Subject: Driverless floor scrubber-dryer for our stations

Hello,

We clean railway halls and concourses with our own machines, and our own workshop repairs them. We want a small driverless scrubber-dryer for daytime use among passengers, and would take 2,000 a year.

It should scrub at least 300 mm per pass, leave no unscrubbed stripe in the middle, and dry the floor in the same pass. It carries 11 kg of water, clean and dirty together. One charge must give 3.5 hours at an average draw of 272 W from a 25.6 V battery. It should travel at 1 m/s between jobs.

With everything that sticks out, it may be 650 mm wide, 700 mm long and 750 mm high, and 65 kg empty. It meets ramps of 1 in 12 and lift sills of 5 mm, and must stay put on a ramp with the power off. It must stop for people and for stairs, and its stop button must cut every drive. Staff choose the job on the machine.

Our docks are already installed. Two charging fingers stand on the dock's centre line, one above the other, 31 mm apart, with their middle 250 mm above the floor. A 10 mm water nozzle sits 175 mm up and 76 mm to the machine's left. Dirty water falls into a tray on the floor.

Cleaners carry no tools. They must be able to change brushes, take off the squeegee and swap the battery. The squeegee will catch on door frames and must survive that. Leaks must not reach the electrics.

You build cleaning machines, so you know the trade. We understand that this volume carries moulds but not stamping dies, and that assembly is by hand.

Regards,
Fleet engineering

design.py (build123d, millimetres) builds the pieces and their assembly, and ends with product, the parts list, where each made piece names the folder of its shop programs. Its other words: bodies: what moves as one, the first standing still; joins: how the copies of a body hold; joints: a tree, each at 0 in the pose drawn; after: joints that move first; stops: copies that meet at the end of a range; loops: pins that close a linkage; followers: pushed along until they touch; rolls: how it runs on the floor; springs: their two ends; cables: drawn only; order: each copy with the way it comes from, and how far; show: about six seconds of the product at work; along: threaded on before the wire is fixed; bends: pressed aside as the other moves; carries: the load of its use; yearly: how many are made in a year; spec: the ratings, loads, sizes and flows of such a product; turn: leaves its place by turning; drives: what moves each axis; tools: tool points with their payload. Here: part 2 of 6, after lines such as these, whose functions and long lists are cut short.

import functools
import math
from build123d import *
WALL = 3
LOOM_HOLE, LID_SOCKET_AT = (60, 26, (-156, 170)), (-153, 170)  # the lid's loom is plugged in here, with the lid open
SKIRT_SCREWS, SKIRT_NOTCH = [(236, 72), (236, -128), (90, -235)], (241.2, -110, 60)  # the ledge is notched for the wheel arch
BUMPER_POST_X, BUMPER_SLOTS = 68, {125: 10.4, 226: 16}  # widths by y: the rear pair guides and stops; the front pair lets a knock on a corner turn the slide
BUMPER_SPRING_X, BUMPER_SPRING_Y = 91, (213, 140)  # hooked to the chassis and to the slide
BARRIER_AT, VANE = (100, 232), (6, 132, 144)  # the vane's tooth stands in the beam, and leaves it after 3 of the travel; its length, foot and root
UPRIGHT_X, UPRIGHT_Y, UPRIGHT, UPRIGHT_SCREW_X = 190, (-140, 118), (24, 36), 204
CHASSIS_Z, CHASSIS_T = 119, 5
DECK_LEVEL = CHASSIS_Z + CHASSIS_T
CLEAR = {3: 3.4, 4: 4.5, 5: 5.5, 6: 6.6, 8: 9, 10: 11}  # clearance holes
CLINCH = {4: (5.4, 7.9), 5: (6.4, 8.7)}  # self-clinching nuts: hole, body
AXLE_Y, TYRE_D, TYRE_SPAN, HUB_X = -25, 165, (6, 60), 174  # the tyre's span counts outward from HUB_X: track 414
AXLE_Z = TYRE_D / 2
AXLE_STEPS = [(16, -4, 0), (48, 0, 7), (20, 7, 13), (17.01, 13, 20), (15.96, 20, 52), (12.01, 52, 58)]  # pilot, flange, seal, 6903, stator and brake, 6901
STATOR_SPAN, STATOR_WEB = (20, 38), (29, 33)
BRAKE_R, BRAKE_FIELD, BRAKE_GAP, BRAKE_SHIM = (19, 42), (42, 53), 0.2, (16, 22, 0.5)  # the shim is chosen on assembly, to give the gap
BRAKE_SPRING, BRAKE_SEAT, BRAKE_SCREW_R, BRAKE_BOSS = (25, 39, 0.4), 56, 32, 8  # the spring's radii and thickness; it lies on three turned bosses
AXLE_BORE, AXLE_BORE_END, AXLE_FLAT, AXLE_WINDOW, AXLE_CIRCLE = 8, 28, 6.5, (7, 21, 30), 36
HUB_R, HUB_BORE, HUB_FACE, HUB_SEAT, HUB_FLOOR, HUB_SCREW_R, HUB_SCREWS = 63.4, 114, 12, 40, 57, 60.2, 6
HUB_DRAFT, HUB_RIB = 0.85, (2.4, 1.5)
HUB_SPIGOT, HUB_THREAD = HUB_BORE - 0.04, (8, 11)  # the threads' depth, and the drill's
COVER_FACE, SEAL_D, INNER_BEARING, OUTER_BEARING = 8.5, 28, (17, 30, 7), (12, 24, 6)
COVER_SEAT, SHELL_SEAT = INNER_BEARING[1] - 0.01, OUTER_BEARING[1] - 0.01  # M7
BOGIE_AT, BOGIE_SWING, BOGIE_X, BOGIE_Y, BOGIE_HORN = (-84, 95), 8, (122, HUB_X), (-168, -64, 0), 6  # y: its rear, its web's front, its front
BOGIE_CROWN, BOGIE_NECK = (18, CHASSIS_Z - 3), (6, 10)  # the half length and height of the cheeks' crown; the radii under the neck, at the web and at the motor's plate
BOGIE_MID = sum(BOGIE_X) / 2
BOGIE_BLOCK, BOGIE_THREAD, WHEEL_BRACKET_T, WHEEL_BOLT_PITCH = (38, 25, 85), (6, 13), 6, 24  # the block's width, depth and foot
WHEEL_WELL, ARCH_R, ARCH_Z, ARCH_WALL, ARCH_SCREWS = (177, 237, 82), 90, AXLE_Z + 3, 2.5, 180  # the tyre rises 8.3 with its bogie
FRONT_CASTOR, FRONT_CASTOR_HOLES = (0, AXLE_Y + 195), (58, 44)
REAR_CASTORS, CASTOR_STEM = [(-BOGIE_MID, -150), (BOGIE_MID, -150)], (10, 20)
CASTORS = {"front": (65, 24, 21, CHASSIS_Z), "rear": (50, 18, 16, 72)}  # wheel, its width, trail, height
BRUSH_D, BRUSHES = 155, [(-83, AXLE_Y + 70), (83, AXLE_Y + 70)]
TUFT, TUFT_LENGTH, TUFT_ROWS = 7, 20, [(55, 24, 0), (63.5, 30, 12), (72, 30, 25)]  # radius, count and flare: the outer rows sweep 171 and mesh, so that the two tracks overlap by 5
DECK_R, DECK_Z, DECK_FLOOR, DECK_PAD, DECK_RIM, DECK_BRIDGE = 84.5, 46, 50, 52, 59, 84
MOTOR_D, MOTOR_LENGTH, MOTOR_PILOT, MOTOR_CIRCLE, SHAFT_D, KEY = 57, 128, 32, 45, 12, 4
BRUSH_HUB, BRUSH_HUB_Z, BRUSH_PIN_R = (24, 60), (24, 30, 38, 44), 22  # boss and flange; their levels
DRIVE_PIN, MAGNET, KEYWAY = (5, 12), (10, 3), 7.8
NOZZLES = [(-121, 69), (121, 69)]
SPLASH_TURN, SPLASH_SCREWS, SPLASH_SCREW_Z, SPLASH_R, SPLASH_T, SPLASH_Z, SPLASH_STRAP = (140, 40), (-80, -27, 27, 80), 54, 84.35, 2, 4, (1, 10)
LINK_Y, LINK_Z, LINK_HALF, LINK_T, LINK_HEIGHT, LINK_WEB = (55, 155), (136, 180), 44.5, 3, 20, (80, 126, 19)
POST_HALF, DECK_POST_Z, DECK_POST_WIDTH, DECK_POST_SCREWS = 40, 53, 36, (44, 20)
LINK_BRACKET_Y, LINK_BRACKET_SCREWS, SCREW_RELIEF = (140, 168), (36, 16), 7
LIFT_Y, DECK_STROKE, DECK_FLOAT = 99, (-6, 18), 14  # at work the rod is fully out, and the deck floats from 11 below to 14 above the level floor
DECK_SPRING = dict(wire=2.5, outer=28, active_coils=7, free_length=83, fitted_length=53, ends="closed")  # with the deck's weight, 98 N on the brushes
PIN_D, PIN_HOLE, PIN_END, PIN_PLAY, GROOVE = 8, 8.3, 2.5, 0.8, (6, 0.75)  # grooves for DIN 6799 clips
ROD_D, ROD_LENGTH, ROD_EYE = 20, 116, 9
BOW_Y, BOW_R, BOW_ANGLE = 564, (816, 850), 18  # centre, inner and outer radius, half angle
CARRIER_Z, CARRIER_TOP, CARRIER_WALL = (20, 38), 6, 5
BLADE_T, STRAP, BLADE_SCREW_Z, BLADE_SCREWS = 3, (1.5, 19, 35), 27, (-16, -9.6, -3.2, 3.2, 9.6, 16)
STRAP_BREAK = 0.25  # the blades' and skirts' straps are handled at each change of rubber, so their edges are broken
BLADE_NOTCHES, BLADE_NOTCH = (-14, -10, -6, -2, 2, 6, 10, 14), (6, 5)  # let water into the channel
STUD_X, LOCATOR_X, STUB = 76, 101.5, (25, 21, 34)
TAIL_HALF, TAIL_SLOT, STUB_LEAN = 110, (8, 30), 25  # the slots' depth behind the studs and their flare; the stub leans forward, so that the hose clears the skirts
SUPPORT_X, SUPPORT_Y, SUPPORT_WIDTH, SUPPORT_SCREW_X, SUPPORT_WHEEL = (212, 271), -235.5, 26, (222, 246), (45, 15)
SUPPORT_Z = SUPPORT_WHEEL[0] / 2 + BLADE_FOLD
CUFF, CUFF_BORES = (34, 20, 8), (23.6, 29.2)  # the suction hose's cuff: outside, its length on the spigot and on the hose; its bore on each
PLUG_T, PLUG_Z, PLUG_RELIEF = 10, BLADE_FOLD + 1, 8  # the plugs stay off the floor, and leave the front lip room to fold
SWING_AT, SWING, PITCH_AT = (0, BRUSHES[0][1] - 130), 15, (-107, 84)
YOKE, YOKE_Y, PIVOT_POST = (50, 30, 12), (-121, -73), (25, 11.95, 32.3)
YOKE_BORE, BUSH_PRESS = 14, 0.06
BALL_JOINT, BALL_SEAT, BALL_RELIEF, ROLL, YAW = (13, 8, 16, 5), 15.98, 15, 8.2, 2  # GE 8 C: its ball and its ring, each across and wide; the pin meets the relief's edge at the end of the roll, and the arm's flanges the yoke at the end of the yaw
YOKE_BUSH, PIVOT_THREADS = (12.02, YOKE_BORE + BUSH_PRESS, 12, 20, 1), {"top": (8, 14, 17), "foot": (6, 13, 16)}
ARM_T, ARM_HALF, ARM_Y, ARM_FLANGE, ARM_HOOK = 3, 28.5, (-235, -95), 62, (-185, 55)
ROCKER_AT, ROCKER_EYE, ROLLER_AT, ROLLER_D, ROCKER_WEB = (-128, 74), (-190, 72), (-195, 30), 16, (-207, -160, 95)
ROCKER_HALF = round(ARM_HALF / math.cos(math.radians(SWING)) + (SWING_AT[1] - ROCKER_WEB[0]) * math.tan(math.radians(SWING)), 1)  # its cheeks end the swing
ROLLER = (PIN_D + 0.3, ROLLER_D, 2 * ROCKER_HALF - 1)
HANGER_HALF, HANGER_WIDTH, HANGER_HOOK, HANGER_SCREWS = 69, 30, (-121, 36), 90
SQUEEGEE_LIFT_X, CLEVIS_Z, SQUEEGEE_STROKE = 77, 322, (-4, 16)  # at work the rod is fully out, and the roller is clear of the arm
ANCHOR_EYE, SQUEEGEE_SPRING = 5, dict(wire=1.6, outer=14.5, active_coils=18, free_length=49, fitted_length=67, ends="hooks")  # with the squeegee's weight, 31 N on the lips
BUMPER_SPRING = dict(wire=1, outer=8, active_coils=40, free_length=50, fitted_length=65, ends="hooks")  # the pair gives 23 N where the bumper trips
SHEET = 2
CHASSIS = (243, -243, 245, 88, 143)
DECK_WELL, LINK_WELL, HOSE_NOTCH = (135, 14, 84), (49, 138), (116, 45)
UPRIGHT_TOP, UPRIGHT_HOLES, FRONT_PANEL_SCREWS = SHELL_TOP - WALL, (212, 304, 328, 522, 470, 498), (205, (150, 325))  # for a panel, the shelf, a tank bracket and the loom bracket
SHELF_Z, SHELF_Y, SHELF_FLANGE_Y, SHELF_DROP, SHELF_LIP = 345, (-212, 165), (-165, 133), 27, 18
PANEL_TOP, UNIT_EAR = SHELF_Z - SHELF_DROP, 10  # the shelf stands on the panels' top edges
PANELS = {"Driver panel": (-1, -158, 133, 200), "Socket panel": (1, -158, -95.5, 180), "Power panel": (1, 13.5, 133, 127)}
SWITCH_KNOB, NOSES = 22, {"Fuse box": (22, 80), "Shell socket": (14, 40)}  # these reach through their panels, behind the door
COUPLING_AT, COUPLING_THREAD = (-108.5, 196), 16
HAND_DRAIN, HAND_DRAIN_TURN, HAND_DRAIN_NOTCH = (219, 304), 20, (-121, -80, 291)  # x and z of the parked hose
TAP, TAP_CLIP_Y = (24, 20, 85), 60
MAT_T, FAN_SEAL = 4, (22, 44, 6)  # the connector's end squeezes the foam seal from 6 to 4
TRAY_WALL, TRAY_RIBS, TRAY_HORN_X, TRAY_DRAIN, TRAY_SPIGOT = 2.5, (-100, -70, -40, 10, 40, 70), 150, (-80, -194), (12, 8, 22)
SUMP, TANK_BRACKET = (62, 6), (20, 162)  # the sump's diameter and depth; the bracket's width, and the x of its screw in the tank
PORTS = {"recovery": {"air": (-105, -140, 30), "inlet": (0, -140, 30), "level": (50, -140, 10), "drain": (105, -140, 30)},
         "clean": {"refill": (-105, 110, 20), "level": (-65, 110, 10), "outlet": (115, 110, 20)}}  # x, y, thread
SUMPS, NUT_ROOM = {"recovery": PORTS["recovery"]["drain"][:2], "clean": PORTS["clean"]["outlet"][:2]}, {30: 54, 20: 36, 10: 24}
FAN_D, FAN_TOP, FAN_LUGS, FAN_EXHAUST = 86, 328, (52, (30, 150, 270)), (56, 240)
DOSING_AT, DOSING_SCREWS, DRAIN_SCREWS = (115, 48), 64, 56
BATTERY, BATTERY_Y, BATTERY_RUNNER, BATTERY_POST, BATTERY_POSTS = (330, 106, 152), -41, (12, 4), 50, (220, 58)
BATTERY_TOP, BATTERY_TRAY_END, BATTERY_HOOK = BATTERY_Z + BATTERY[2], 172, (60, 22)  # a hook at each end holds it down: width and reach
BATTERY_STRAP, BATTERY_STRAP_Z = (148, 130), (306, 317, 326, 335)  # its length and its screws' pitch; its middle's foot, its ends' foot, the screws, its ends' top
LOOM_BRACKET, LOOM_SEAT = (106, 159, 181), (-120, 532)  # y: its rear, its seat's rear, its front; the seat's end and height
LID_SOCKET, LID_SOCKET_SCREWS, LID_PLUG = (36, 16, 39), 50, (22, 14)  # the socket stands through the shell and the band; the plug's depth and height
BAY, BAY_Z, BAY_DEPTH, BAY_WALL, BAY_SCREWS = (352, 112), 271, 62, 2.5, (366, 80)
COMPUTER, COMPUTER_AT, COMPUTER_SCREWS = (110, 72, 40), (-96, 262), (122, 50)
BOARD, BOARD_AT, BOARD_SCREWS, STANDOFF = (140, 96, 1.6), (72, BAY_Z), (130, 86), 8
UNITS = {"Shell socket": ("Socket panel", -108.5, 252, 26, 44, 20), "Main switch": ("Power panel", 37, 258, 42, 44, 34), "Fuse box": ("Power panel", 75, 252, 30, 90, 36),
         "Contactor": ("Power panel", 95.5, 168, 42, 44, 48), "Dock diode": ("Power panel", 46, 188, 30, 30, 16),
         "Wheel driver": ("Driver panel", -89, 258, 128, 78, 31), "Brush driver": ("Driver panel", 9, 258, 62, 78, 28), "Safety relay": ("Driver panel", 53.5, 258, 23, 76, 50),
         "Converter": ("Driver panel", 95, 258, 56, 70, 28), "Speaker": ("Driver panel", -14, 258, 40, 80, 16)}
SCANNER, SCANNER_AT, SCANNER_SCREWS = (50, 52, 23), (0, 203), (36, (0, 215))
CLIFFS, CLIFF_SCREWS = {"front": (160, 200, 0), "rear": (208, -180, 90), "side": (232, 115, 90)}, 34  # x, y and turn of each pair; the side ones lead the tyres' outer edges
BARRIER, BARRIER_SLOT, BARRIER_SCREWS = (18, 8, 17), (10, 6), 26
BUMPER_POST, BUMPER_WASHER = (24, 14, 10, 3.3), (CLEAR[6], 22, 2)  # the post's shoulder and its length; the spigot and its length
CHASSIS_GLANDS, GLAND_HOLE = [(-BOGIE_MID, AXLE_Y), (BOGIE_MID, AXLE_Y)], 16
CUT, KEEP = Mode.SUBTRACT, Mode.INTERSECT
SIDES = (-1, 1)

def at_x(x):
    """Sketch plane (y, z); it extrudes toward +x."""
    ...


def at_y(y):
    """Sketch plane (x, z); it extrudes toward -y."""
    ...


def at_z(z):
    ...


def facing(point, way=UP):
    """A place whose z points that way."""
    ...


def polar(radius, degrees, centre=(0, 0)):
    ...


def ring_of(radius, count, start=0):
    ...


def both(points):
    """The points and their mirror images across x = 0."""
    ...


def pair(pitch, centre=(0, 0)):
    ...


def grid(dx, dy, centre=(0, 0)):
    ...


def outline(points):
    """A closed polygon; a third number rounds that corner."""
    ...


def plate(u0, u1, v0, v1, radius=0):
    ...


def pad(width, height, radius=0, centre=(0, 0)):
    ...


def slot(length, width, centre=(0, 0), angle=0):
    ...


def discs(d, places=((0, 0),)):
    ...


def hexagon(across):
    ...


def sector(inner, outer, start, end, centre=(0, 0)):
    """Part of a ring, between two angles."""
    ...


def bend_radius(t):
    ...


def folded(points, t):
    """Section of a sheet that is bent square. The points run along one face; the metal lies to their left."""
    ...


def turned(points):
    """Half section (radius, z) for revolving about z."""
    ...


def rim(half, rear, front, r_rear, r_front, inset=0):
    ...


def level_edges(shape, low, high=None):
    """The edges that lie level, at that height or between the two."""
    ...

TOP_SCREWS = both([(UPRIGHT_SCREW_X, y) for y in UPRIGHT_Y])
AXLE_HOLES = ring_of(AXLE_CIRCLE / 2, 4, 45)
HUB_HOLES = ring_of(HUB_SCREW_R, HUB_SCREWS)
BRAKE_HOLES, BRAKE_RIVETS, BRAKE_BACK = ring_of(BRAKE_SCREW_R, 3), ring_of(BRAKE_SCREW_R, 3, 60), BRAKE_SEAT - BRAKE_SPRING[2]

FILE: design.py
def hub_cover_body(stock=0):
    """The cover, with that much machining stock in its bore and round its spigot."""
    seat, spigot, (low, high) = COVER_SEAT / 2, HUB_SPIGOT / 2, AXLE_STEPS[3][1:]
    bore = [(SEAL_D / 2 - stock, COVER_FACE), (SEAL_D / 2 - stock + 0.2, low + stock), (seat - stock - 0.2, low + stock), (seat - stock + 0.1, high)] if stock else \
        [(SEAL_D / 2, COVER_FACE), (SEAL_D / 2, low), (seat, low), (seat, high - 0.5), (seat + 0.5, high)]
    edge = [(spigot + stock - 0.2, HUB_FACE + 3), (spigot + stock, HUB_FACE + stock, 0.8), (HUB_R - 0.4 - stock / 17, HUB_FACE + stock)] if stock else \
        [(spigot - 0.5, HUB_FACE + 3), (spigot, HUB_FACE + 2.5), (spigot, HUB_FACE), (HUB_R - 0.4, HUB_FACE)]
    with BuildPart() as cover:
        revolve(turned([*bore, (seat + 3.6, high), (seat + 4, HUB_FACE, 1), (spigot - 3.2, HUB_FACE, 1), (spigot - 3, HUB_FACE + 3), *edge, (HUB_R - 0.2, COVER_FACE)]), Axis.Z)
    return cover.part


@functools.cache
def make_hub_cover():
    with BuildPart() as cover:
        add(hub_cover_body())
        extrude(at_z(COVER_FACE) * discs(CLEAR[3], HUB_HOLES), HUB_FACE - COVER_FACE, mode=CUT)
    return cover.part


@functools.cache
def make_tyre():
    (low, high), r = TYRE_SPAN, TYRE_D / 2
    tread = [p for z in (low + 13, high - 13) for p in ((r, z - 1.5), (r - 1.5, z - 0.8), (r - 1.5, z + 0.8), (r, z + 1.5))]
    with BuildPart() as tyre:
        revolve(turned([(HUB_R + 0.8, low), (r, low, 7), *tread, (r, high, 7), (HUB_R - HUB_DRAFT, high), (HUB_R, HUB_FACE)]), Axis.Z)
    return tyre.part


def flatted_bore():
    return discs(16) & plate(-10, AXLE_FLAT, -10, 10)


@functools.cache
def make_stator():
    (low, high), (w0, w1), way = STATOR_SPAN, STATOR_WEB, AXLE_WINDOW[0]
    with BuildPart() as stator:
        revolve(turned([(0, low), (10.5, low), (10.5, low + 1), (13, low + 1), (13, w0), (27, w0), (27, low), (33, low), (33, high), (27, high), (27, w1), (13, w1), (13, high - 1), (0, high - 1)]), Axis.Z)
        for k in range(27):  # a tooth with its shoe and its coil
            turn = Rot(0, 0, k * 360 / 27)
            extrude(at_z(low) * turn * sector(48, 51, -5.6, 5.6), high - low)
            extrude(turn * (at_x(32.5) * plate(-3.4, 3.4, low - 3, high + 3)), 15.6)
        extrude(at_z(low - 3.5) * sector(21, 34, -40, 40), 1.6)  # the windings' pads, Hall sensors and encoder head
        extrude(flatted_bore(), high, mode=CUT)
        extrude(at_z(low) * plate(0, 14, -way / 2, way / 2), w0 - low, mode=CUT)  # the lead's way from the axle's window
        extrude(at_z(w0) * discs(way, [(22, 0)]), w1 - w0, mode=CUT)  # and on to the brake
    return stator.part


@functools.cache
def make_brake_field():
    """A permanent magnet draws the armature on; the coil cancels it while the robot drives."""
    (r0, r1), (z0, z1), hub, web = BRAKE_R, BRAKE_FIELD, STATOR_SPAN[1] - 1 + BRAKE_SHIM[2], AXLE_STEPS[4][2] - 0.5
    with BuildPart() as field:
        revolve(turned([(0, hub), (13, hub), (13, z0), (r1, z0), (r1, z1), (r0, z1), (r0, web), (0, web)]), Axis.Z)
        extrude(flatted_bore(), z1, mode=CUT)
    return field.part


@functools.cache
def make_brake_armature():
    """It hangs on its spring by three rivets, and its holes clear the heads of the spring's screws."""
    (r0, r1), face = BRAKE_R, BRAKE_FIELD[1] + BRAKE_GAP
    with BuildPart() as armature:
        extrude(at_z(face) * (discs(2 * r1) - discs(2 * r0) - discs(7, BRAKE_HOLES)), BRAKE_BACK - face)
        extrude(at_z(BRAKE_BACK) * discs(3, BRAKE_RIVETS), BRAKE_SPRING[2])
        extrude(at_z(BRAKE_SEAT) * discs(5, BRAKE_RIVETS), 0.5)
    return armature.part


@functools.cache
def make_brake_spring():
    """A flat ring that carries the torque without play. It bends by the gap under 20 N of the magnet's 520, and draws the armature off again."""
    r0, r1, t = BRAKE_SPRING
    with BuildPart() as spring:
        extrude(at_z(BRAKE_BACK) * (discs(2 * r1) - discs(2 * r0) - discs(3.1, BRAKE_HOLES + BRAKE_RIVETS)), t)
    return spring.part


@functools.cache
def make_magnet_ring():
    with BuildPart() as ring:
        extrude(at_z(HUB_SEAT) * (discs(HUB_BORE - 0.04) - discs(HUB_BORE - 6)), -23)
        extrude(at_z(HUB_SEAT - 2) * Sketch([sector(51.5, HUB_BORE / 2 - 2.9, 12 * k - 5, 12 * k + 5) for k in range(30)]), -18)
    return ring.part


@functools.cache
def make_ring(bore, outside, length):
    """Bearing rings, seals, washers, rollers, pipes and springs."""
    with BuildPart() as ring:
        extrude(discs(outside) - discs(bore), length)
    return ring.part


def bearing_rings(bore, outside, width):
    wall = 0.16 * (outside - bore)
    return make_ring(bore, bore + 2 * wall, width), make_ring(outside - 4.2 * wall, outside, width)


def horn_top(y):
    """The height of a cheek's corner at y, which meets the chassis at the end of the bogie's swing."""
    (pivot_y, pivot_z), swing = BOGIE_AT, math.radians(BOGIE_SWING)
    rise = (abs(y - pivot_y) - BOGIE_HORN) * math.sin(swing)
    return pivot_z + BOGIE_HORN + (CHASSIS_Z - pivot_z - BOGIE_HORN - rise) / math.cos(swing)


@functools.cache
def make_wheel_bracket():
    """The right bogie: a channel on the castor, whose outer cheek runs on to the hub motor in an arched neck. The cheeks rise from their horns to a crown over the pivot."""
    (x0, x1), (rear, web, front), t, floor = BOGIE_X, BOGIE_Y, WHEEL_BRACKET_T, CASTORS["rear"][3]
    (half, crown), (at_web, at_plate), pivot = BOGIE_CROWN, BOGIE_NECK, BOGIE_AT[0]
    low, straight, top = AXLE_Z - 25, floor + t + bend_radius(t), horn_top(front)
    neck, plate, foot = straight + at_web, web + at_web + at_plate, half + (crown - top) / math.tan(math.radians(BOGIE_SWING))
    with BuildPart() as bracket:
        extrude(at_y(web) * folded([(x0, CHASSIS_Z), (x0, floor), (x1, floor), (x1, CHASSIS_Z)], t), web - rear)
        extrude(at_x(x0) * outline([(web - 1, straight), (web, straight), (web + 6, neck, 4), (web + 6, crown, 4), (web - 1, crown)]), t)
        extrude(at_x(x1) * outline([(web - 1, straight), (web, straight), (web, neck, at_web), (plate, neck, at_plate), (plate, low, 6), (front, low, 12), (front, CHASSIS_Z), (web - 1, CHASSIS_Z)]), -t)
        extrude(at_x(0) * outline([(rear, 0), (front, 0), (front, top, BOGIE_HORN), (pivot + foot, top), (pivot + half, crown), (pivot - half, crown), (pivot - foot, top), (rear, top, BOGIE_HORN)]), 200, mode=KEEP)
        extrude(at_x(x1) * Pos(AXLE_Y, AXLE_Z) * (discs(CLEAR[6], AXLE_HOLES) + discs(AXLE_STEPS[0][0] + 0.25)), -t, mode=CUT)
        extrude(at_x(0) * discs(10, [BOGIE_AT]), 200, mode=CUT)
        extrude(at_z(floor) * discs(CLEAR[CASTOR_STEM[0]], REAR_CASTORS[1:]), t, mode=CUT)
    return bracket.part


@functools.cache
def make_left_wheel_bracket():
    with BuildPart() as bracket:
        add(make_wheel_bracket())
        mirror(about=Plane.YZ, mode=Mode.REPLACE)
    return bracket.part


@functools.cache
def make_bogie_block():
    (width, depth, foot), (d, tapped) = BOGIE_BLOCK, BOGIE_THREAD
    with BuildPart() as block:
        extrude(at_z(foot) * pad(width, depth), CHASSIS_Z - foot)
        extrude(at_x(0) * discs(PIN_D + 0.1, [(0, BOGIE_AT[1])]), width, both=True, mode=CUT)
        extrude(at_z(CHASSIS_Z) * discs(d, pair(WHEEL_BOLT_PITCH)), -tapped, mode=CUT)
        extrude(at_z(CHASSIS_Z) * discs(d - 1, pair(WHEEL_BOLT_PITCH)), -tapped - 3, mode=CUT)
    return block.part


def arch_body(grown):
    """The room under a wheel arch, grown into its wall."""
    half = (WHEEL_WELL[1] - WHEEL_WELL[0]) / 2 + 0.5 + grown
    with BuildPart() as body:
        extrude(at_x(-40) * discs(2 * (ARCH_R + grown), [(0, ARCH_Z - DECK_LEVEL)]), 80)
        extrude(at_z(0) * pad(2 * half, 300), 60, taper=1.2, mode=KEEP)
        fillet(body.edges().filter_by(lambda e: e.bounding_box().size.Z > 1), 1.5 + grown)
    return body.part


@functools.cache
def make_wheel_arch():
    with BuildPart() as arch:
        add(arch_body(ARCH_WALL))
        extrude(slot(ARCH_SCREWS + 14, 20, angle=90), WALL)
        add(arch_body(0), mode=CUT)
        extrude(discs(CLEAR[4], [(0, side * ARCH_SCREWS / 2) for side in SIDES]), WALL, mode=CUT)
    return arch.part


@functools.cache
def make_castor_top(kind):
    with BuildPart() as top:
        if kind == "front":
            extrude(pad(FRONT_CASTOR_HOLES[0] + 20, FRONT_CASTOR_HOLES[1] + 20, 8), -4)
            extrude(discs(CLEAR[5], grid(*FRONT_CASTOR_HOLES)), -4, mode=CUT)
        else:
            extrude(discs(CASTOR_STEM[0]), CASTOR_STEM[1])
        extrude(discs(0.7 * CASTORS[kind][0]), -10)
        extrude(discs(10), -16)
    return top.part


def castor_axle(kind):
    d, _, trail, height = CASTORS[kind]
    return Pos(0, -trail, d / 2 - height)


@functools.cache
def make_castor_fork(kind):
    d, width, trail, height = CASTORS[kind]
    z, r = d / 2 - height, 0.35 * d
    with BuildPart() as fork:
        extrude(at_z(-10.05) * (discs(2 * r) - discs(10.1)), -6)
        for x in (-width / 2 - 3.3, width / 2 + 0.3):
            extrude(at_x(x) * outline([(0.6 * r, -15), (-0.6 * r, -15), (-trail - 9, z + 8, 9), (-trail - 9, z - 8, 7), (8 - trail, z - 8, 7)]), 3)
        extrude(at_x(0) * discs(7.9, [(-trail, z)]), width / 2 + 6, both=True)
    return fork.part


@functools.cache
def make_small_wheel(d, width):
    r, w = d / 2, width / 2
    with BuildPart() as wheel:
        revolve(turned([(4.02, -w), (8, -w), (9, 2 - w), (r - 8, 2 - w), (r - 7, -w), (r, -w, 4), (r, w, 4), (r - 7, w), (r - 8, w - 2), (9, w - 2), (8, w), (4.02, w)]), Axis.Z)
    return wheel.part


def post_profile(d, length):
    return [(d / 2 - 0.5, 0), (d / 2, 0.5), (d / 2, length - 0.5), (d / 2 - 0.5, length)]


def blind_thread(d, tapped, drilled, z, way):
    """(radius, z) of a tapped hole that goes that way from z, from the drill's point to its mouth."""
    core = {5: 4.2, 6: 5, 8: 6.8}[d] / 2
    return [(r, z + way * depth) for r, depth in ((0, drilled + 0.36 * core), (core, drilled), (core, tapped), (d / 2, tapped), (d / 2, 0))]


# ---------------------------------------------------------------- brush deck and its lift
MOTOR_HOLES = [(x + u, y + v) for x, y in BRUSHES for u, v in ring_of(MOTOR_CIRCLE / 2, 4, 45)]
DECK_POST_HOLES = grid(*DECK_POST_SCREWS, (0, LINK_Y[0]))
SPLASHES = [Pos(*centre) * Rot(0, 0, turn) for centre, turn in zip(BRUSHES, SPLASH_TURN)]
LIFT_PIN_Z = LINK_Z[1]
DECK_SPRING_Z = LINK_Z[1] + LINK_WEB[2]


def radial(radius, angles, z, out=1):
    """Places round the z axis, pointing outward (or inward)."""
    return [facing((*polar(radius, a), z), (*polar(out, a), 0)) for a in angles]


SPLASH_PLACES = [splash * place for splash in SPLASHES for place in radial(DECK_R, SPLASH_SCREWS, SPLASH_SCREW_Z)]


def deck_casting():
    with BuildPart() as deck:
        for z0, z1, r, half, mode in ((DECK_Z, DECK_RIM, DECK_R, DECK_BRIDGE / 2, Mode.ADD), (DECK_RIM, DECK_FLOOR, DECK_R - 5.7, DECK_BRIDGE / 2 - 4, CUT)):
            for face in (pad(2 * BRUSHES[1][0], 2 * half, 0, (0, BRUSHES[1][1])), *discs(2 * r, BRUSHES).faces()):
                extrude(at_z(z0) * face, z1 - z0, taper=1.3 if mode == Mode.ADD else 3, mode=mode)
        fillet(level_edges(deck, DECK_FLOOR), 1.5)
        for d, places, top in ((MOTOR_D + 5, BRUSHES, DECK_PAD), (16, NOZZLES, DECK_PAD), (11, DECK_POST_HOLES, DECK_POST_Z)):
            for face in discs(d, places).faces():
                extrude(at_z(DECK_FLOOR) * face, top - DECK_FLOOR, taper=5)
        for face in discs(MOTOR_PILOT + 0.3, BRUSHES).faces():
            extrude(at_z(DECK_Z) * face, DECK_PAD - DECK_Z, taper=-3, mode=CUT)
    return deck.part


@functools.cache
def make_deck():
    with BuildPart() as deck:
        add(deck_casting())
        for d, places in ((CLEAR[5], MOTOR_HOLES), (5, DECK_POST_HOLES), (10, NOZZLES)):
            extrude(at_z(DECK_Z) * discs(d, places), DECK_POST_Z - DECK_Z, mode=CUT)
        for place in SPLASH_PLACES:
            extrude(place * discs(4), -8, mode=CUT)
    return deck.part


def curved_strip(radius, t, z0, z1, half_angle, holes, hole_z, edge_break=0):
    """A rolled strip about the z axis, centred on +x, with clearance holes for M4."""
    with BuildPart() as strip:
        extrude(at_z(z0) * sector(radius, radius + t, -half_angle, half_angle), z1 - z0)
        if edge_break:
            chamfer(strip.edges(), edge_break)
        for place in radial(radius - 1, holes, hole_z):
            extrude(place * discs(CLEAR[4]), t + 2, mode=CUT)
    return strip.part


SPLASH_SKIRT = (SPLASH_R, SPLASH_T, SPLASH_Z, DECK_RIM + 1, 88, SPLASH_SCREWS, SPLASH_SCREW_Z)
SPLASH_BAND = (SPLASH_R + 0.85 * SPLASH_T, SPLASH_STRAP[0], SPLASH_SCREW_Z - SPLASH_STRAP[1] / 2, SPLASH_SCREW_Z + SPLASH_STRAP[1] / 2, 88, SPLASH_SCREWS, SPLASH_SCREW_Z)


@functools.cache
def make_splash_skirt():
    return curved_strip(*SPLASH_SKIRT)


@functools.cache
def make_splash_strap():
    return curved_strip(*SPLASH_BAND, STRAP_BREAK)


@functools.cache
def make_deck_post():
    half, top = DECK_POST_WIDTH / 2, LINK_Z[1] + 11
    with BuildPart() as post:
        extrude(at_y(half) * folded([(12, DECK_POST_Z), (POST_HALF, DECK_POST_Z), (POST_HALF, top)], LINK_T), 2 * half)
        extrude(at_x(0) * outline([(-half, 0), (half, 0), (half, top, 12), (-half, top, 12)]), 60, mode=KEEP)
        extrude(at_x(0) * discs(PIN_HOLE, [(0, z) for z in LINK_Z]), 60, mode=CUT)
        extrude(at_z(DECK_POST_Z) * discs(CLEAR[5], grid(*DECK_POST_SCREWS)), LINK_T, mode=CUT)
    return post.part


@functools.cache
def make_deck_link():
    (y0, y1, top), r = LINK_WEB, LINK_HEIGHT / 2
    rear, front = LINK_Y[0] - r, LINK_Y[1] + r
    with BuildPart() as link:
        extrude(at_y(front) * folded([(LINK_HALF, -r), (LINK_HALF, top), (-LINK_HALF, top), (-LINK_HALF, -r)], LINK_T), front - rear)
        extrude(at_x(-60) * outline([(rear, -r, r), (front, -r, r), (front, r, r), (y1, r), (y1, top + 1), (y0, top + 1), (y0, r), (rear, r, r)]), 120, mode=KEEP)
        extrude(at_x(-60) * (discs(10, [(y, 0) for y in LINK_Y]) + slot(PIN_HOLE + 6, PIN_HOLE, (LIFT_Y - 2, 0))), 120, mode=CUT)
        extrude(at_z(r) * slot(60, ROD_D + 1, (0, LIFT_Y + 12 - 30), 90), 20, mode=CUT)
    return link.part


@functools.cache
def make_link_bracket():
    (y0, y1), top = LINK_BRACKET_Y, LINK_Z[1] + 11
    with BuildPart() as bracket:
        extrude(at_y(y1) * folded([(-POST_HALF, top), (-POST_HALF, DECK_LEVEL), (POST_HALF, DECK_LEVEL), (POST_HALF, top)], LINK_T), y1 - y0)
        extrude(at_x(-60) * outline([(y0, 0), (y1, 0), (y1, top, 10), (y0, top, 10)]), 120, mode=KEEP)
        extrude(at_x(-60) * discs(PIN_D + 0.1, [(LINK_Y[1], z) for z in LINK_Z]), 120, mode=CUT)
        extrude(at_z(DECK_LEVEL) * discs(CLEAR[4], grid(*LINK_BRACKET_SCREWS, (0, (y0 + y1) / 2))), LINK_T, mode=CUT)
        extrude(at_z(DECK_LEVEL) * discs(SCREW_RELIEF, pair(FRONT_CASTOR_HOLES[0], (0, FRONT_CASTOR[1] - FRONT_CASTOR_HOLES[1] / 2))), LINK_T, mode=CUT)  # room for the castor's screws
    return bracket.part


@functools.cache
def make_bush(bore, outside, length, flange, collar):
    with BuildPart() as bush:
        revolve(turned([(bore / 2, -length), (outside / 2, -length), (outside / 2, 0), (flange / 2, 0), (flange / 2, collar), (bore / 2, collar)]), Axis.Z)
    return bush.part


# Pins, by the room between their two clips, and the length that stands out beyond each groove.
PINS = {name: (grip + PIN_PLAY, PIN_END) for name, grip in (("Link pin", 2 * LINK_HALF), ("Pitch pin", 2 * ARM_HALF), ("Rocker pin", HANGER_HALF - ROCKER_HALF), ("Roller pin", 2 * (ROCKER_HALF + ARM_T)),
                                                            ("Eye pin", SQUEEGEE_LIFT_X + ROD_D / 2 - ROCKER_HALF), ("Clevis pin", 23), ("Bogie pin", BOGIE_X[1] - BOGIE_X[0]))}


@functools.cache
def make_pin(name):
    (grip, end), r = PINS[name], PIN_D / 2
    tip = grip / 2 + GROOVE[1] + end
    half = [(r, grip / 2), (GROOVE[0] / 2, grip / 2), (GROOVE[0] / 2, grip / 2 + GROOVE[1]), (r, grip / 2 + GROOVE[1]), (r, tip - 0.5), (r - 0.5, tip), (0, tip)]
    with BuildPart() as pin:
        revolve(turned([(u, -z) for u, z in half[::-1]] + half), Axis.Z)
    return pin.part


def make_link_pin():
    return make_pin("Link pin")


def make_pitch_pin():
    return make_pin("Pitch pin")


def make_rocker_pin():
    return make_pin("Rocker pin")


def make_roller_pin():
    return make_pin("Roller pin")


def make_eye_pin():
    return make_pin("Eye pin")


def make_clevis_pin():
    return make_pin("Clevis pin")


def make_bogie_pin():
    return make_pin("Bogie pin")


def brush_hub_profile():
    (boss, flange), (z0, z1, z2, z3) = BRUSH_HUB, BRUSH_HUB_Z
    return [(boss / 2 - 1, z0), (boss / 2, z0 + 1), (boss / 2, z1), (flange / 2, z1), (flange / 2, z2), (boss / 2, z2), (boss / 2, z3 - 0.5), (boss / 2 - 0.5, z3)]


@functools.cache
def make_brush_hub():
    z0, z1, z2, z3 = BRUSH_HUB_Z
    with BuildPart() as hub:
        revolve(turned([(SHAFT_D / 2, z0), *brush_hub_profile(), (SHAFT_D / 2, z3)]), Axis.Z)
        extrude(at_z(z0) * plate(0, KEYWAY, -KEY / 2, KEY / 2), z3 - z0, mode=CUT)  # DIN 6885 keyway
        extrude(at_z(z1) * discs(DRIVE_PIN[0] - 0.02, ring_of(BRUSH_PIN_R, 3)), z2 - z1, mode=CUT)
        extrude(at_z(z1) * discs(MAGNET[0] + 0.1, ring_of(BRUSH_PIN_R, 3, 60)), MAGNET[1], mode=CUT)
    return hub.part


@functools.cache
def make_brush_plate():
    with BuildPart() as disc:
        extrude(at_z(BRUSH_HUB_Z[1]) * (discs(68) - discs(BRUSH_HUB[0] + 0.2) - discs(5.3, ring_of(BRUSH_PIN_R, 3))), -1.5)
    return disc.part


@functools.cache
def make_brush():
    top, r = BRUSH_HUB_Z[1], BRUSH_D / 2
    with BuildPart() as brush:
        revolve(turned([(BRUSH_HUB[0] / 2 + 0.1, top - 10), (r, top - 10), (r, top - 2), (r - 2, top), (53, top), (51, top - 6), (39, top - 6), (37, top), (BRUSH_HUB[0] / 2 + 0.1, top)]), Axis.Z)
        extrude(at_z(top) * (discs(5.3, ring_of(BRUSH_PIN_R, 3)) + discs(8, ring_of(45, 6))), -10, mode=CUT)
        extrude(at_z(top) * discs(68), -1.5, mode=CUT)
        for radius, count, flare in TUFT_ROWS:
            for k in range(count):
                angle = 360 * (k + 0.25) / count
                extrude(at_z(TUFT_LENGTH) * Rot(0, 0, angle) * Pos(radius, 0) * hexagon(TUFT), TUFT_LENGTH / math.cos(math.radians(flare)), dir=(*polar(math.tan(math.radians(flare)), angle), -1))
    return brush.part


@functools.cache
def make_brush_motor():
    r, top = MOTOR_D / 2, DECK_PAD + MOTOR_LENGTH
    with BuildPart() as motor:
        revolve(turned([(7.55, DECK_PAD - 4), (MOTOR_PILOT / 2, DECK_PAD - 4), (MOTOR_PILOT / 2, DECK_PAD), (r, DECK_PAD), (r, DECK_PAD + 50), (r - 1, DECK_PAD + 51), (r - 1, top - 16), (r, top - 15), (r, top, 3), (0, top), (0, DECK_PAD + 25), (7.55, DECK_PAD + 25)]), Axis.Z)
        extrude(at_z(DECK_PAD) * discs(5, ring_of(MOTOR_CIRCLE / 2, 4, 45)), 10, mode=CUT)
        extrude(at_z(top) * pad(14, 10, 2), 5)
    return motor.part


def key_seat():
    return at_x(SHAFT_D / 2 - 2.5) * slot(14, KEY, (0, (BRUSH_HUB_Z[0] + BRUSH_HUB_Z[3]) / 2), 90)


@functools.cache
def make_brush_shaft():
    low, shoulder_z = BRUSH_HUB_Z[0] + 0.3, BRUSH_HUB_Z[3]
    with BuildPart() as shaft:
        revolve(turned([(2.5, low), (SHAFT_D / 2 - 0.5, low), (SHAFT_D / 2 - 0.01, low + 0.5), (SHAFT_D / 2 - 0.01, shoulder_z), (7.5, shoulder_z), (7.5, DECK_PAD + 24.9), (0, DECK_PAD + 24.9), (0, low + 13), (2.5, low + 13)]), Axis.Z)
        extrude(key_seat(), KEY, mode=CUT)
    return shaft.part


@functools.cache
def make_key():
    with BuildPart() as key:
        extrude(key_seat(), KEY)
    return key.part


@functools.cache
def make_nozzle():
    with BuildPart() as nozzle:
        extrude(discs(10), -8)
        extrude(hexagon(14), 7)
        extrude(discs(13), 19)
        extrude(at_z(-8) * discs(5), 27, mode=CUT)
    return nozzle.part


def actuator_body(top, nose, side):
    """Gearbox, screw tube and motor of an upright linear actuator."""
    with BuildPart() as body:
        extrude(at_z(top) * slot(74, 36, (side * 19, 0)), -38)
        extrude(at_z(top - 38) * discs(34), nose - top + 38)
        extrude(at_z(top - 38) * discs(34, [(side * 38, 0)]), -62)
        extrude(at_z(nose) * discs(ROD_D + 0.1), 74, mode=CUT)
    return body.part


ACTUATOR_HOLES = grid(94, 24, (19, 0))
UNDER_SHELF = SHELF_Z - SHEET


@functools.cache
def make_deck_actuator():
    with BuildPart() as case:
        add(actuator_body(UNDER_SHELF - 3, DECK_SPRING_Z + DECK_SPRING["fitted_length"], 1))
        extrude(at_z(UNDER_SHELF) * (pad(108, 38, 5, (19, 0)) - discs(CLEAR[4], ACTUATOR_HOLES)), -4)
    return case.part


@functools.cache
def make_squeegee_actuator():
    with BuildPart() as case:
        add(actuator_body(CLEVIS_Z - 14, 140, -1))
        extrude(at_x(-8) * (slot(34, 18, (0, CLEVIS_Z - 8), 90) - discs(PIN_D + 0.1, [(0, CLEVIS_Z)])), 16)
    return case.part


@functools.cache
def make_rod():
    with BuildPart() as rod:
        extrude(at_z(-ROD_EYE) * discs(ROD_D), ROD_LENGTH + ROD_EYE)
        extrude(at_x(-20) * discs(PIN_D + 0.1), 40, mode=CUT)
    return rod.part


@functools.cache
def make_hollow_rod():
    """The deck actuator's rod only pulls: its eye is free to slide up into it."""
    foot = ROD_EYE + DECK_FLOAT + 1
    with BuildPart() as rod:
        revolve(turned([(6.15, foot), (ROD_D / 2, foot), (ROD_D / 2, ROD_LENGTH), (0, ROD_LENGTH), (0, foot + 50), (8.15, foot + 50), (8.15, foot + 25), (6.15, foot + 25)]), Axis.Z)
    return rod.part

@functools.cache
def make_rod_eye():
    head = ROD_EYE + DECK_FLOAT + 26.02
    with BuildPart() as eye:
        revolve(turned([(0, -ROD_EYE), (ROD_D / 2, -ROD_EYE), (ROD_D / 2, ROD_EYE), (6, ROD_EYE), (6, head), (8, head), (8, head + 8), (0, head + 8)]), Axis.Z)
        extrude(at_x(-20) * discs(PIN_D + 0.1), 40, mode=CUT)
    return eye.part


@functools.cache
def make_clevis():
    drop = UNDER_SHELF - CLEVIS_Z
    with BuildPart() as clevis:
        extrude(pad(56, 26, 4) - discs(CLEAR[4], pair(42)), -4)
        for x in (-11.5, 8.5):
            extrude(at_x(x) * (outline([(-11, -1), (11, -1), (11, -drop - 10, 9), (-11, -drop - 10, 9)]) - discs(PIN_D + 0.1, [(0, -drop)])), 3)
    return clevis.part


# ---------------------------------------------------------------- squeegee
BOW = Pos(0, BOW_Y) * Rot(0, 0, -90)  # the curved pieces are drawn round z, centred on +x
BOW_MID = sum(BOW_R) / 2
ARM_Z = CARRIER_Z[1]
STUB_AT = (0, BOW_Y - BOW_MID)
STUDS, LOCATORS = (both([(x, BOW_Y - math.sqrt(BOW_MID**2 - x**2))]) for x in (STUD_X, LOCATOR_X))
STUB_PLACE = Pos(*STUB_AT, ARM_Z + ARM_T) * Rot(-STUB_LEAN, 0, 0)
SUPPORT_HOLES = both([(x, SUPPORT_Y) for x in SUPPORT_SCREW_X])
REAR_BLADE = (BOW_R[1], BLADE_T, 0, ARM_Z, BOW_ANGLE, BLADE_SCREWS, BLADE_SCREW_Z)
FRONT_BLADE = (BOW_R[0] - BLADE_T, *REAR_BLADE[1:])
REAR_STRAP = (BOW_R[1] + BLADE_T, *STRAP, *REAR_BLADE[4:])
FRONT_STRAP = (BOW_R[0] - BLADE_T - STRAP[0], *STRAP, *REAR_BLADE[4:])


def carrier_section():
    """(radius, z) of the aluminium channel."""
    (r0, r1), (z0, z1), under = BOW_R, CARRIER_Z, CARRIER_Z[1] - CARRIER_TOP
    return [(r0, z0), (r0 + CARRIER_WALL, z0), (r0 + CARRIER_WALL, under), (r1 - CARRIER_WALL, under), (r1 - CARRIER_WALL, z0), (r1, z0), (r1, z1), (r0, z1)]


def on_bow(points):
    return [(BOW_Y - y, x) for x, y in points]


@functools.cache
def make_carrier():
    with BuildPart() as carrier:
        revolve(Rot(0, 0, -BOW_ANGLE) * turned(carrier_section()), Axis.Z, 2 * BOW_ANGLE)
        for d, places in ((STUB[1], [STUB_AT]), (8, STUDS), (6, LOCATORS), (4, SUPPORT_HOLES)):
            extrude(at_z(ARM_Z) * discs(d, on_bow(places)), -CARRIER_TOP, mode=CUT)
        for place in radial(BOW_R[0] - 1, BLADE_SCREWS, BLADE_SCREW_Z):
            extrude(place * discs(4), BOW_R[1] - BOW_R[0] + 2, mode=CUT)
    return carrier.part


@functools.cache
def make_rear_blade():
    return curved_strip(*REAR_BLADE)


@functools.cache
def make_front_blade():
    with BuildPart() as blade:
        add(curved_strip(*FRONT_BLADE))
        for angle in BLADE_NOTCHES:
            extrude(Rot(0, 0, angle) * pad(10, BLADE_NOTCH[0], 0, (BOW_R[0], 0)), BLADE_NOTCH[1], mode=CUT)
    return blade.part


@functools.cache
def make_rear_strap():
    return curved_strip(*REAR_STRAP, STRAP_BREAK)


@functools.cache
def make_front_strap():
    return curved_strip(*FRONT_STRAP, STRAP_BREAK)


@functools.cache
def make_end_plug():
    half, top = (BOW_R[1] - BOW_R[0]) / 2, ARM_Z - CARRIER_TOP
    side = [(half, CARRIER_Z[0]), (half - CARRIER_WALL, CARRIER_Z[0]), (half - CARRIER_WALL, top)]
    with BuildPart() as plug:
        extrude(at_y(PLUG_T / 2) * outline([(PLUG_RELIEF - half, PLUG_Z), (half, PLUG_Z), *side, *[(-x, z) for x, z in side[::-1]]]), PLUG_T)
    return plug.part


@functools.cache
def make_support_bracket():
    (x0, x1), half, axle = SUPPORT_X, SUPPORT_WIDTH / 2, SUPPORT_Z
    with BuildPart() as bracket:
        extrude(at_y(half) * folded([(x1, axle - 10), (x1, ARM_Z + ARM_T), (x0, ARM_Z + ARM_T)], ARM_T), 2 * half)
        extrude(at_x(0) * outline([(-half, axle - 10, 8), (half, axle - 10, 8), (half, 60), (-half, 60)]), 300, mode=KEEP)
        extrude(at_z(ARM_Z) * discs(CLEAR[4], [(x, 0) for x in SUPPORT_SCREW_X]), ARM_T, mode=CUT)
        extrude(at_x(x1) * discs(6, [(0, axle)]), -ARM_T, mode=CUT)
    return bracket.part


@functools.cache
def make_shoulder_screw():
    with BuildPart() as screw:
        revolve(turned([(0, -9), (3, -9), (3, 0), (3.98, 0), (3.98, 16), (6.5, 16), (6.5, 21.5, 0.8), (0, 21.5)]), Axis.Z)
        extrude(at_z(21.5) * hexagon(4), -3, mode=CUT)
    return screw.part


@functools.cache
def make_squeegee_arm():
    (rear, front), (pin_y, pin_z), web = ARM_Y, PITCH_AT, ARM_HALF - ARM_T - bend_radius(ARM_T)
    stop, (depth, flare), stud_y, r = LOCATORS[0][1] + 5.2, TAIL_SLOT, STUDS[0][1], CLEAR[8] / 2
    mouth_half = r + depth * math.tan(math.radians(flare))
    # The locating screws only butt against the tail's rear edge, and the studs' slots are short and flared: a snagged squeegee turns about one screw and comes away.
    tail = [(web - 3, rear), (web - 3, rear - 7, 3), (TAIL_HALF, rear - 10, 4), (TAIL_HALF, stop, 2), (LOCATOR_X - 8, stop, 2), (LOCATOR_X - 10, stud_y - depth, 2), (STUD_X + mouth_half, stud_y - depth),
            (STUD_X + r, stud_y), (STUD_X + r, stud_y + r, r), (STUD_X - r, stud_y + r, r), (STUD_X - r, stud_y), (STUD_X - mouth_half, stud_y - depth), (20, STUB_AT[1] - 19, 10)]
    with BuildPart() as arm:
        extrude(at_y(front) * folded([(-ARM_HALF, pin_z + 12), (-ARM_HALF, ARM_Z), (ARM_HALF, ARM_Z), (ARM_HALF, pin_z + 12)], ARM_T), front - rear)
        extrude(at_x(-40) * outline([(rear, 0), (front, 0), (front, pin_z + 12, 11), (pin_y - 10, pin_z + 12, 11), (pin_y - 43, ARM_FLANGE, 15), (rear, ARM_FLANGE, 6)]), 80, mode=KEEP)
        extrude(at_z(ARM_Z) * outline(tail + [(-p[0], *p[1:]) for p in tail[::-1]]), ARM_T)
        extrude(at_z(ARM_Z) * discs(STUB[1], [STUB_AT]), ARM_T, mode=CUT)
        extrude(at_x(-40) * (discs(PIN_HOLE, [PITCH_AT]) + discs(3, [ARM_HOOK])), 80, mode=CUT)
    return arm.part


@functools.cache
def make_hose_stub():
    outside, bore, length = STUB
    with BuildPart() as stub:
        extrude(at_z(length) * (discs(outside) - discs(bore)), -2 * length)
        split(bisect_by=Plane.XY.rotated((STUB_LEAN, 0, 0)), keep=Keep.TOP)
    return stub.part


@functools.cache
def make_hose_cuff():
    """It is stretched over a 25 spigot below z = 0, and bonded to the hose above."""
    (d, spigot, hose), (bore, socket) = CUFF, [b / 2 for b in CUFF_BORES]
    with BuildPart() as cuff:
        revolve(turned([(bore, -spigot), (d / 2, -spigot, 1), (d / 2, hose, 1), (socket, hose), (socket, 0), (bore, 0)]), Axis.Z)
    return cuff.part


@functools.cache
def make_yoke():
    """The pitch pin lies in a ball joint, so that the squeegee rolls with the floor, and a raised end that is trodden on sinks onto its wheel. The yoke's round flanks keep the arm in line."""
    with BuildPart() as yoke:
        extrude(at_y(YOKE_Y[1]) * pad(*YOKE), YOKE_Y[1] - YOKE_Y[0])
        extrude(discs(YOKE_BORE, [SWING_AT]), YOKE[1], both=True, mode=CUT)
        extrude(at_x(0) * discs(BALL_RELIEF, [(PITCH_AT[0], 0)]), YOKE[0], both=True, mode=CUT)
        extrude(at_x(-BALL_JOINT[3] / 2) * discs(BALL_SEAT, [(PITCH_AT[0], 0)]), YOKE[0], mode=CUT)
    return yoke.part


@functools.cache
def make_joint_ball():
    d, width = BALL_JOINT[:2]
    with BuildPart() as ball:
        Sphere(d / 2)
        extrude(discs(d + 1) - discs(PIN_D + 0.02), width / 2, both=True, mode=KEEP)
    return ball.part


@functools.cache
def make_joint_ring():
    ball, _, d, width = BALL_JOINT
    with BuildPart() as ring:
        extrude(discs(d), width / 2, both=True)
        Sphere(ball / 2 + 0.02, mode=CUT)
    return ring.part


PIVOT_SHOULDER = PITCH_AT[1] + YOKE[1] / 2 + 1
PIVOT_FOOT = PIVOT_SHOULDER - PIVOT_POST[2]


def pivot_profile():
    d, journal, _ = PIVOT_POST
    return [(journal / 2 - 0.5, PIVOT_FOOT), (journal / 2, PIVOT_FOOT + 0.5), (journal / 2, PIVOT_SHOULDER), *[(r, PIVOT_SHOULDER + z) for r, z in post_profile(d, CHASSIS_Z - PIVOT_SHOULDER)]]


@functools.cache
def make_pivot_post():
    with BuildPart() as post:
        revolve(turned([*blind_thread(*PIVOT_THREADS["foot"], PIVOT_FOOT, 1), *pivot_profile(), *blind_thread(*PIVOT_THREADS["top"], CHASSIS_Z, -1)[::-1]]), Axis.Z)
    return post.part


@functools.cache
def make_rocker():
    (rear, web, top), (pin_y, pin_z), half, low = ROCKER_WEB, ROCKER_AT, ROCKER_HALF + ARM_T, ROLLER_AT[1] - 10
    with BuildPart() as rocker:
        extrude(at_y(pin_y + 10) * folded([(half, low), (half, top), (-half, top), (-half, low)], ARM_T), pin_y + 10 - rear)
        extrude(at_x(-80) * outline([(rear, top + 1), (web, top + 1), (web, pin_z + 11), (pin_y + 10, pin_z + 11, 9), (pin_y + 10, pin_z - 10, 9), (web - 5, pin_z - 14, 12), (ROLLER_AT[0] + 10, low, 8), (rear, low, 8)]), 160, mode=KEEP)
        extrude(at_x(-80) * discs(PIN_HOLE, [ROCKER_AT, ROCKER_EYE, ROLLER_AT]), 160, mode=CUT)
    return rocker.part


@functools.cache
def make_roller():
    return make_ring(*ROLLER)


@functools.cache
def make_rocker_hanger():
    y0, y1, low = ROCKER_AT[0] - HANGER_WIDTH / 2, ROCKER_AT[0] + HANGER_WIDTH / 2, HANGER_HOOK[1] - 7
    with BuildPart() as hanger:
        extrude(at_y(y1) * folded([(HANGER_HALF, low), (HANGER_HALF, CHASSIS_Z), (-HANGER_HALF, CHASSIS_Z), (-HANGER_HALF, low)], ARM_T), HANGER_WIDTH)
        extrude(at_x(-80) * outline([(y0, 130), (y0, ROCKER_AT[1] - 8, 8), (HANGER_HOOK[0] - 5, low, 4), (y1, low, 4), (y1, 130)]), 160, mode=KEEP)
        extrude(at_x(-80) * (discs(PIN_HOLE, [ROCKER_AT]) + discs(3, [HANGER_HOOK])), 160, mode=CUT)
        extrude(at_z(CHASSIS_Z) * discs(CLEAR[5], pair(HANGER_SCREWS, (0, ROCKER_AT[0]))), -ARM_T, mode=CUT)
    return hanger.part


def make_spring(sizes):
    return make_ring(sizes["outer"] - 2 * sizes["wire"], sizes["outer"], sizes["fitted_length"])


def make_deck_spring():
    return make_spring(DECK_SPRING)


def make_squeegee_spring():
    return make_spring(SQUEEGEE_SPRING)


def make_bumper_spring():
    return make_spring(BUMPER_SPRING)


@functools.cache
def make_spring_anchor():
    with BuildPart() as anchor:
        extrude(discs(3), -4)
        extrude(discs(7), ANCHOR_EYE + 2.5)
        extrude(at_y(4) * discs(2.5, [(0, ANCHOR_EYE)]), 8, mode=CUT)
    return anchor.part


def anchor_places(side):
    return [facing((side * (HANGER_HALF - ARM_T), *HANGER_HOOK), (-side, 0, 0)), facing((side * ARM_HALF, *ARM_HOOK), (side, 0, 0))]


def hooked(anchors, sizes):
    """The place of a spring between the eyes of two anchors."""
    a, b = ((place * Pos(0, 0, ANCHOR_EYE)).position for place in anchors)
    way = (b - a).normalized()
    return facing((a + b) / 2 - way * (sizes["fitted_length"] / 2), tuple(way))


# ---------------------------------------------------------------- frame
BOGIE_BLOCKS = both([(BOGIE_MID, BOGIE_AT[0])])
WHEEL_BOLTS = [p for centre in BOGIE_BLOCKS for p in pair(WHEEL_BOLT_PITCH, centre)]
ARCH_X = (WHEEL_WELL[0] + WHEEL_WELL[1]) / 2
ARCH_HOLES = both([(ARCH_X, AXLE_Y + side * ARCH_SCREWS / 2) for side in SIDES])
LINK_BRACKET_HOLES = grid(*LINK_BRACKET_SCREWS, (0, sum(LINK_BRACKET_Y) / 2))
TRAY_SCREWS, STRAP_HOLES = grid(*BATTERY_POSTS, (0, BATTERY_Y)), pair(BATTERY_STRAP[1], (BATTERY_Y, BATTERY_STRAP_Z[2]))
LID_SOCKET_HOLES = pair(LID_SOCKET_SCREWS, LID_SOCKET_AT)
CLIFF_SPOTS = [spot for cliff in CLIFFS.values() for spot in both([cliff])]
CLIFF_HOLES = [polar(side * CLIFF_SCREWS / 2, turn, (x, y)) for x, y, turn in CLIFF_SPOTS for side in SIDES]
BARRIER_HOLES = [p for centre in both([BARRIER_AT]) for p in pair(BARRIER_SCREWS, centre)]
BUMPER_POSTS, SLIDE_Z = both([(BUMPER_POST_X, y) for y in BUMPER_SLOTS]), CHASSIS_Z - BUMPER_POST[1]
CHASSIS_ANCHORS, SLIDE_ANCHORS = (both([(BUMPER_SPRING_X, y)]) for y in BUMPER_SPRING_Y)
FAN_AT, DRAIN_AT = PORTS["recovery"]["air"][:2], PORTS["recovery"]["drain"][:2]
FAN_HOLES = [polar(FAN_LUGS[0], a, FAN_AT) for a in FAN_LUGS[1]]
EXHAUST_AT = polar(*FAN_EXHAUST, FAN_AT)
DRAIN_HOLES = [(DRAIN_AT[0], DRAIN_AT[1] + side * DRAIN_SCREWS / 2) for side in SIDES]
SQUEEGEE_LIFT_AT = (SQUEEGEE_LIFT_X, ROCKER_EYE[0])
SHELF_HOLES = {"Actuator screw": [(x, LIFT_Y + y) for x, y in ACTUATOR_HOLES], "Clevis screw": pair(42, SQUEEGEE_LIFT_AT), "Dosing pump screw": pair(DOSING_SCREWS, DOSING_AT)}
SHELF_NUTS = [p for holes in SHELF_HOLES.values() for p in holes] + FAN_HOLES
ALL_PORTS = [port for ports in PORTS.values() for port in ports.values()]
PASSAGES = [(x, y, SUMP[0] + 4 if (x, y) in SUMPS.values() else NUT_ROOM[d]) for x, y, d in ALL_PORTS]  # through tray, mat and shelf: the fittings clamp nothing but the tanks' floors


def port_holes(ports, play):
    return Sketch([discs(d + play, [(x, y)]).face() for x, y, d in ports])


@functools.cache
def make_chassis():
    holes = [(3, CLIFF_HOLES + BARRIER_HOLES + CHASSIS_ANCHORS), (4, ARCH_HOLES + both(SKIRT_SCREWS) + DRAIN_HOLES + LINK_BRACKET_HOLES),
             (5, TRAY_SCREWS + grid(*FRONT_CASTOR_HOLES, FRONT_CASTOR) + pair(HANGER_SCREWS, (0, ROCKER_AT[0]))), (6, BUMPER_POSTS), (CLEAR[4], pair(*SCANNER_SCREWS)), (CLEAR[5], TOP_SCREWS),
             (CLEAR[6], WHEEL_BOLTS), (CLEAR[8], [SWING_AT]), (CLEAR[10], CLIFF_SPOTS), (GLAND_HOLE, CHASSIS_GLANDS), (17, [TRAY_DRAIN]), (22, [DRAIN_AT]), (32, [SQUEEGEE_LIFT_AT]), (36, [EXHAUST_AT])]
    (x, y0, y1), (neck, y2) = DECK_WELL, LINK_WELL
    well = [(x, y0, 12), (x, y1, 12), (neck, y1, 6), (neck, y2, 3)]  # for the brush motors, and for the lower link as the deck drops
    with BuildPart() as chassis:
        extrude(rim(*CHASSIS), CHASSIS_T)
        extrude(outline(well + [(-p[0], *p[1:]) for p in well[::-1]]), CHASSIS_T, mode=CUT)
        extrude(pad(HOSE_NOTCH[0], 2 * HOSE_NOTCH[1], 15, (0, CHASSIS[1])), CHASSIS_T, mode=CUT)
        for side in SIDES:
            extrude(pad(WHEEL_WELL[1] - WHEEL_WELL[0], 2 * WHEEL_WELL[2], 4, (side * ARCH_X, AXLE_Y)), CHASSIS_T, mode=CUT)
        for d, places in holes:
            extrude(discs(d, places), CHASSIS_T, mode=CUT)
    return chassis.part


@functools.cache
def make_upright():
    (depth, width), x0 = UPRIGHT, UPRIGHT_X
    x1, half, tab = x0 + depth, width / 2, width / 2 - 3 * SHEET
    with BuildPart() as upright:
        extrude(at_z(DECK_LEVEL + 7) * folded([(x1, half), (x0, half), (x0, -half), (x1, -half)], SHEET), UPRIGHT_TOP - DECK_LEVEL - 14)
        extrude(at_y(tab) * folded([(x1, UPRIGHT_TOP), (x0, UPRIGHT_TOP), (x0, DECK_LEVEL), (x1, DECK_LEVEL)], SHEET), 2 * tab)
        extrude(discs(CLINCH[5][0], [(UPRIGHT_SCREW_X, 0)]), UPRIGHT_TOP, mode=CUT)
        extrude(at_x(x0) * discs(CLEAR[4], [(0, z) for z in UPRIGHT_HOLES]), SHEET, mode=CUT)
        extrude(at_y(half) * discs(CLINCH[4][0], [(FRONT_PANEL_SCREWS[0], z) for z in FRONT_PANEL_SCREWS[1]]), width, mode=CUT)
    return upright.part


@functools.cache
def make_shelf():
    (y0, y1), (f0, f1), x, low, high = SHELF_Y, SHELF_FLANGE_Y, UPRIGHT_X, SHELF_Z - SHELF_DROP, UNDER_SHELF + SHELF_LIP
    with BuildPart() as shelf:
        extrude(at_y(f1) * folded([(x, low), (x, SHELF_Z), (-x, SHELF_Z), (-x, low)], SHEET), f1 - f0)
        extrude(at_x(7 - x) * folded([(y0, high), (y0, UNDER_SHELF), (y1, UNDER_SHELF), (y1, high)], SHEET), 2 * (x - 7))
        extrude(at_z(UNDER_SHELF) * (discs(CLINCH[4][0], SHELF_NUTS) + port_holes([*PASSAGES, (*TRAY_DRAIN, TRAY_SPIGOT[0] + 2)], 0)), SHEET, mode=CUT)
        extrude(at_x(-x) * discs(CLINCH[4][0], [(y, UPRIGHT_HOLES[2]) for y in UPRIGHT_Y]), 2 * x, mode=CUT)
        extrude(at_x(x) * (plate(*[BATTERY_Y + side * (BATTERY[1] / 2 + 1.5) for side in SIDES], low - 5, BATTERY_TOP + SHEET + 1, 3) + discs(CLINCH[5][0], STRAP_HOLES)), -SHEET, mode=CUT)  # the battery's way
    return shelf.part


@functools.cache
def make_tank_mat():
    with BuildPart() as mat:
        extrude(plate(-176, 176, SHELF_Y[0] + 5, SHELF_Y[1] - 5, 20), MAT_T)
        extrude(discs(10, SHELF_NUTS) + port_holes([*PASSAGES, (*TRAY_DRAIN, TRAY_SPIGOT[0] + 2)], 0), MAT_T, mode=CUT)
    return mat.part


def unit_holes(name):
    _, y, z, _, height, _ = UNITS[name]
    return [(y, z + side * (height / 2 + UNIT_EAR)) for side in SIDES]


def side_panel(name, *openings):
    _, rear, front, foot = PANELS[name]
    units = [unit for unit in UNITS if UNITS[unit][0] == name]
    nuts = [(y, z) for y in UPRIGHT_Y for z in UPRIGHT_HOLES[:2] if rear < y < front] + [p for unit in units for p in unit_holes(unit)]
    noses = [pad(NOSES[unit][0] + 2, NOSES[unit][1] + 2, 2, UNITS[unit][1:3]) for unit in units if unit in NOSES]
    with BuildPart() as panel:
        extrude(at_x(0) * plate(rear, front, foot, PANEL_TOP, 5), SHEET)
        for opening in (discs(CLINCH[4][0], nuts), *noses, *openings):
            extrude(at_x(0) * opening, SHEET, mode=CUT)
    return panel.part


@functools.cache
def make_power_panel():
    return side_panel("Power panel", discs(SWITCH_KNOB + 1, [UNITS["Main switch"][1:3]]), discs(CLINCH[4][0], [(TAP_CLIP_Y, HAND_DRAIN[1])]), discs(2 * (ARCH_R + ARCH_WALL + 2), [(AXLE_Y, ARCH_Z)]))


@functools.cache
def make_socket_panel():
    return side_panel("Socket panel", discs(COUPLING_THREAD + 0.3, [COUPLING_AT]), plate(*HAND_DRAIN_NOTCH, SHELF_Z, 8))


@functools.cache
def make_driver_panel():
    return side_panel("Driver panel")


@functools.cache
def make_loom_bracket():
    """It holds the lid's socket on the left front upright, so that shell and band lift off past it."""
    (rear, seat, front), (end, top), (low, high) = LOOM_BRACKET, LOOM_SEAT, UPRIGHT_HOLES[4:]
    web = [(rear, low - 9, 4), (seat - 25, low - 9, 10), (front, top - 24, 10), (front, top + 1), (seat, top + 1), (seat, high + 9, 10), (rear, high + 9, 4)]
    with BuildPart() as bracket:
        extrude(at_y(front) * folded([(end, top), (-UPRIGHT_X, top), (-UPRIGHT_X, low - 9)], SHEET), front - rear)
        extrude(at_x(end) * outline(web), -UPRIGHT_X, mode=KEEP)
        extrude(at_x(-UPRIGHT_X) * discs(CLINCH[4][0], [(UPRIGHT_Y[1], low), (UPRIGHT_Y[1], high)]), SHEET, mode=CUT)
        extrude(at_z(top) * (discs(CLINCH[4][0], LID_SOCKET_HOLES) + pad(LID_SOCKET[0] - 3, LID_SOCKET[1] - 3, 2, LID_SOCKET_AT)), -SHEET, mode=CUT)
    return bracket.part


FRONT_PANEL_HOLES = both([(FRONT_PANEL_SCREWS[0], z) for z in FRONT_PANEL_SCREWS[1]])
BAY_HOLES, COMPUTER_HOLES, BOARD_HOLES = grid(*BAY_SCREWS, (0, BAY_Z)), grid(*COMPUTER_SCREWS, COMPUTER_AT), grid(*BOARD_SCREWS, BOARD_AT)
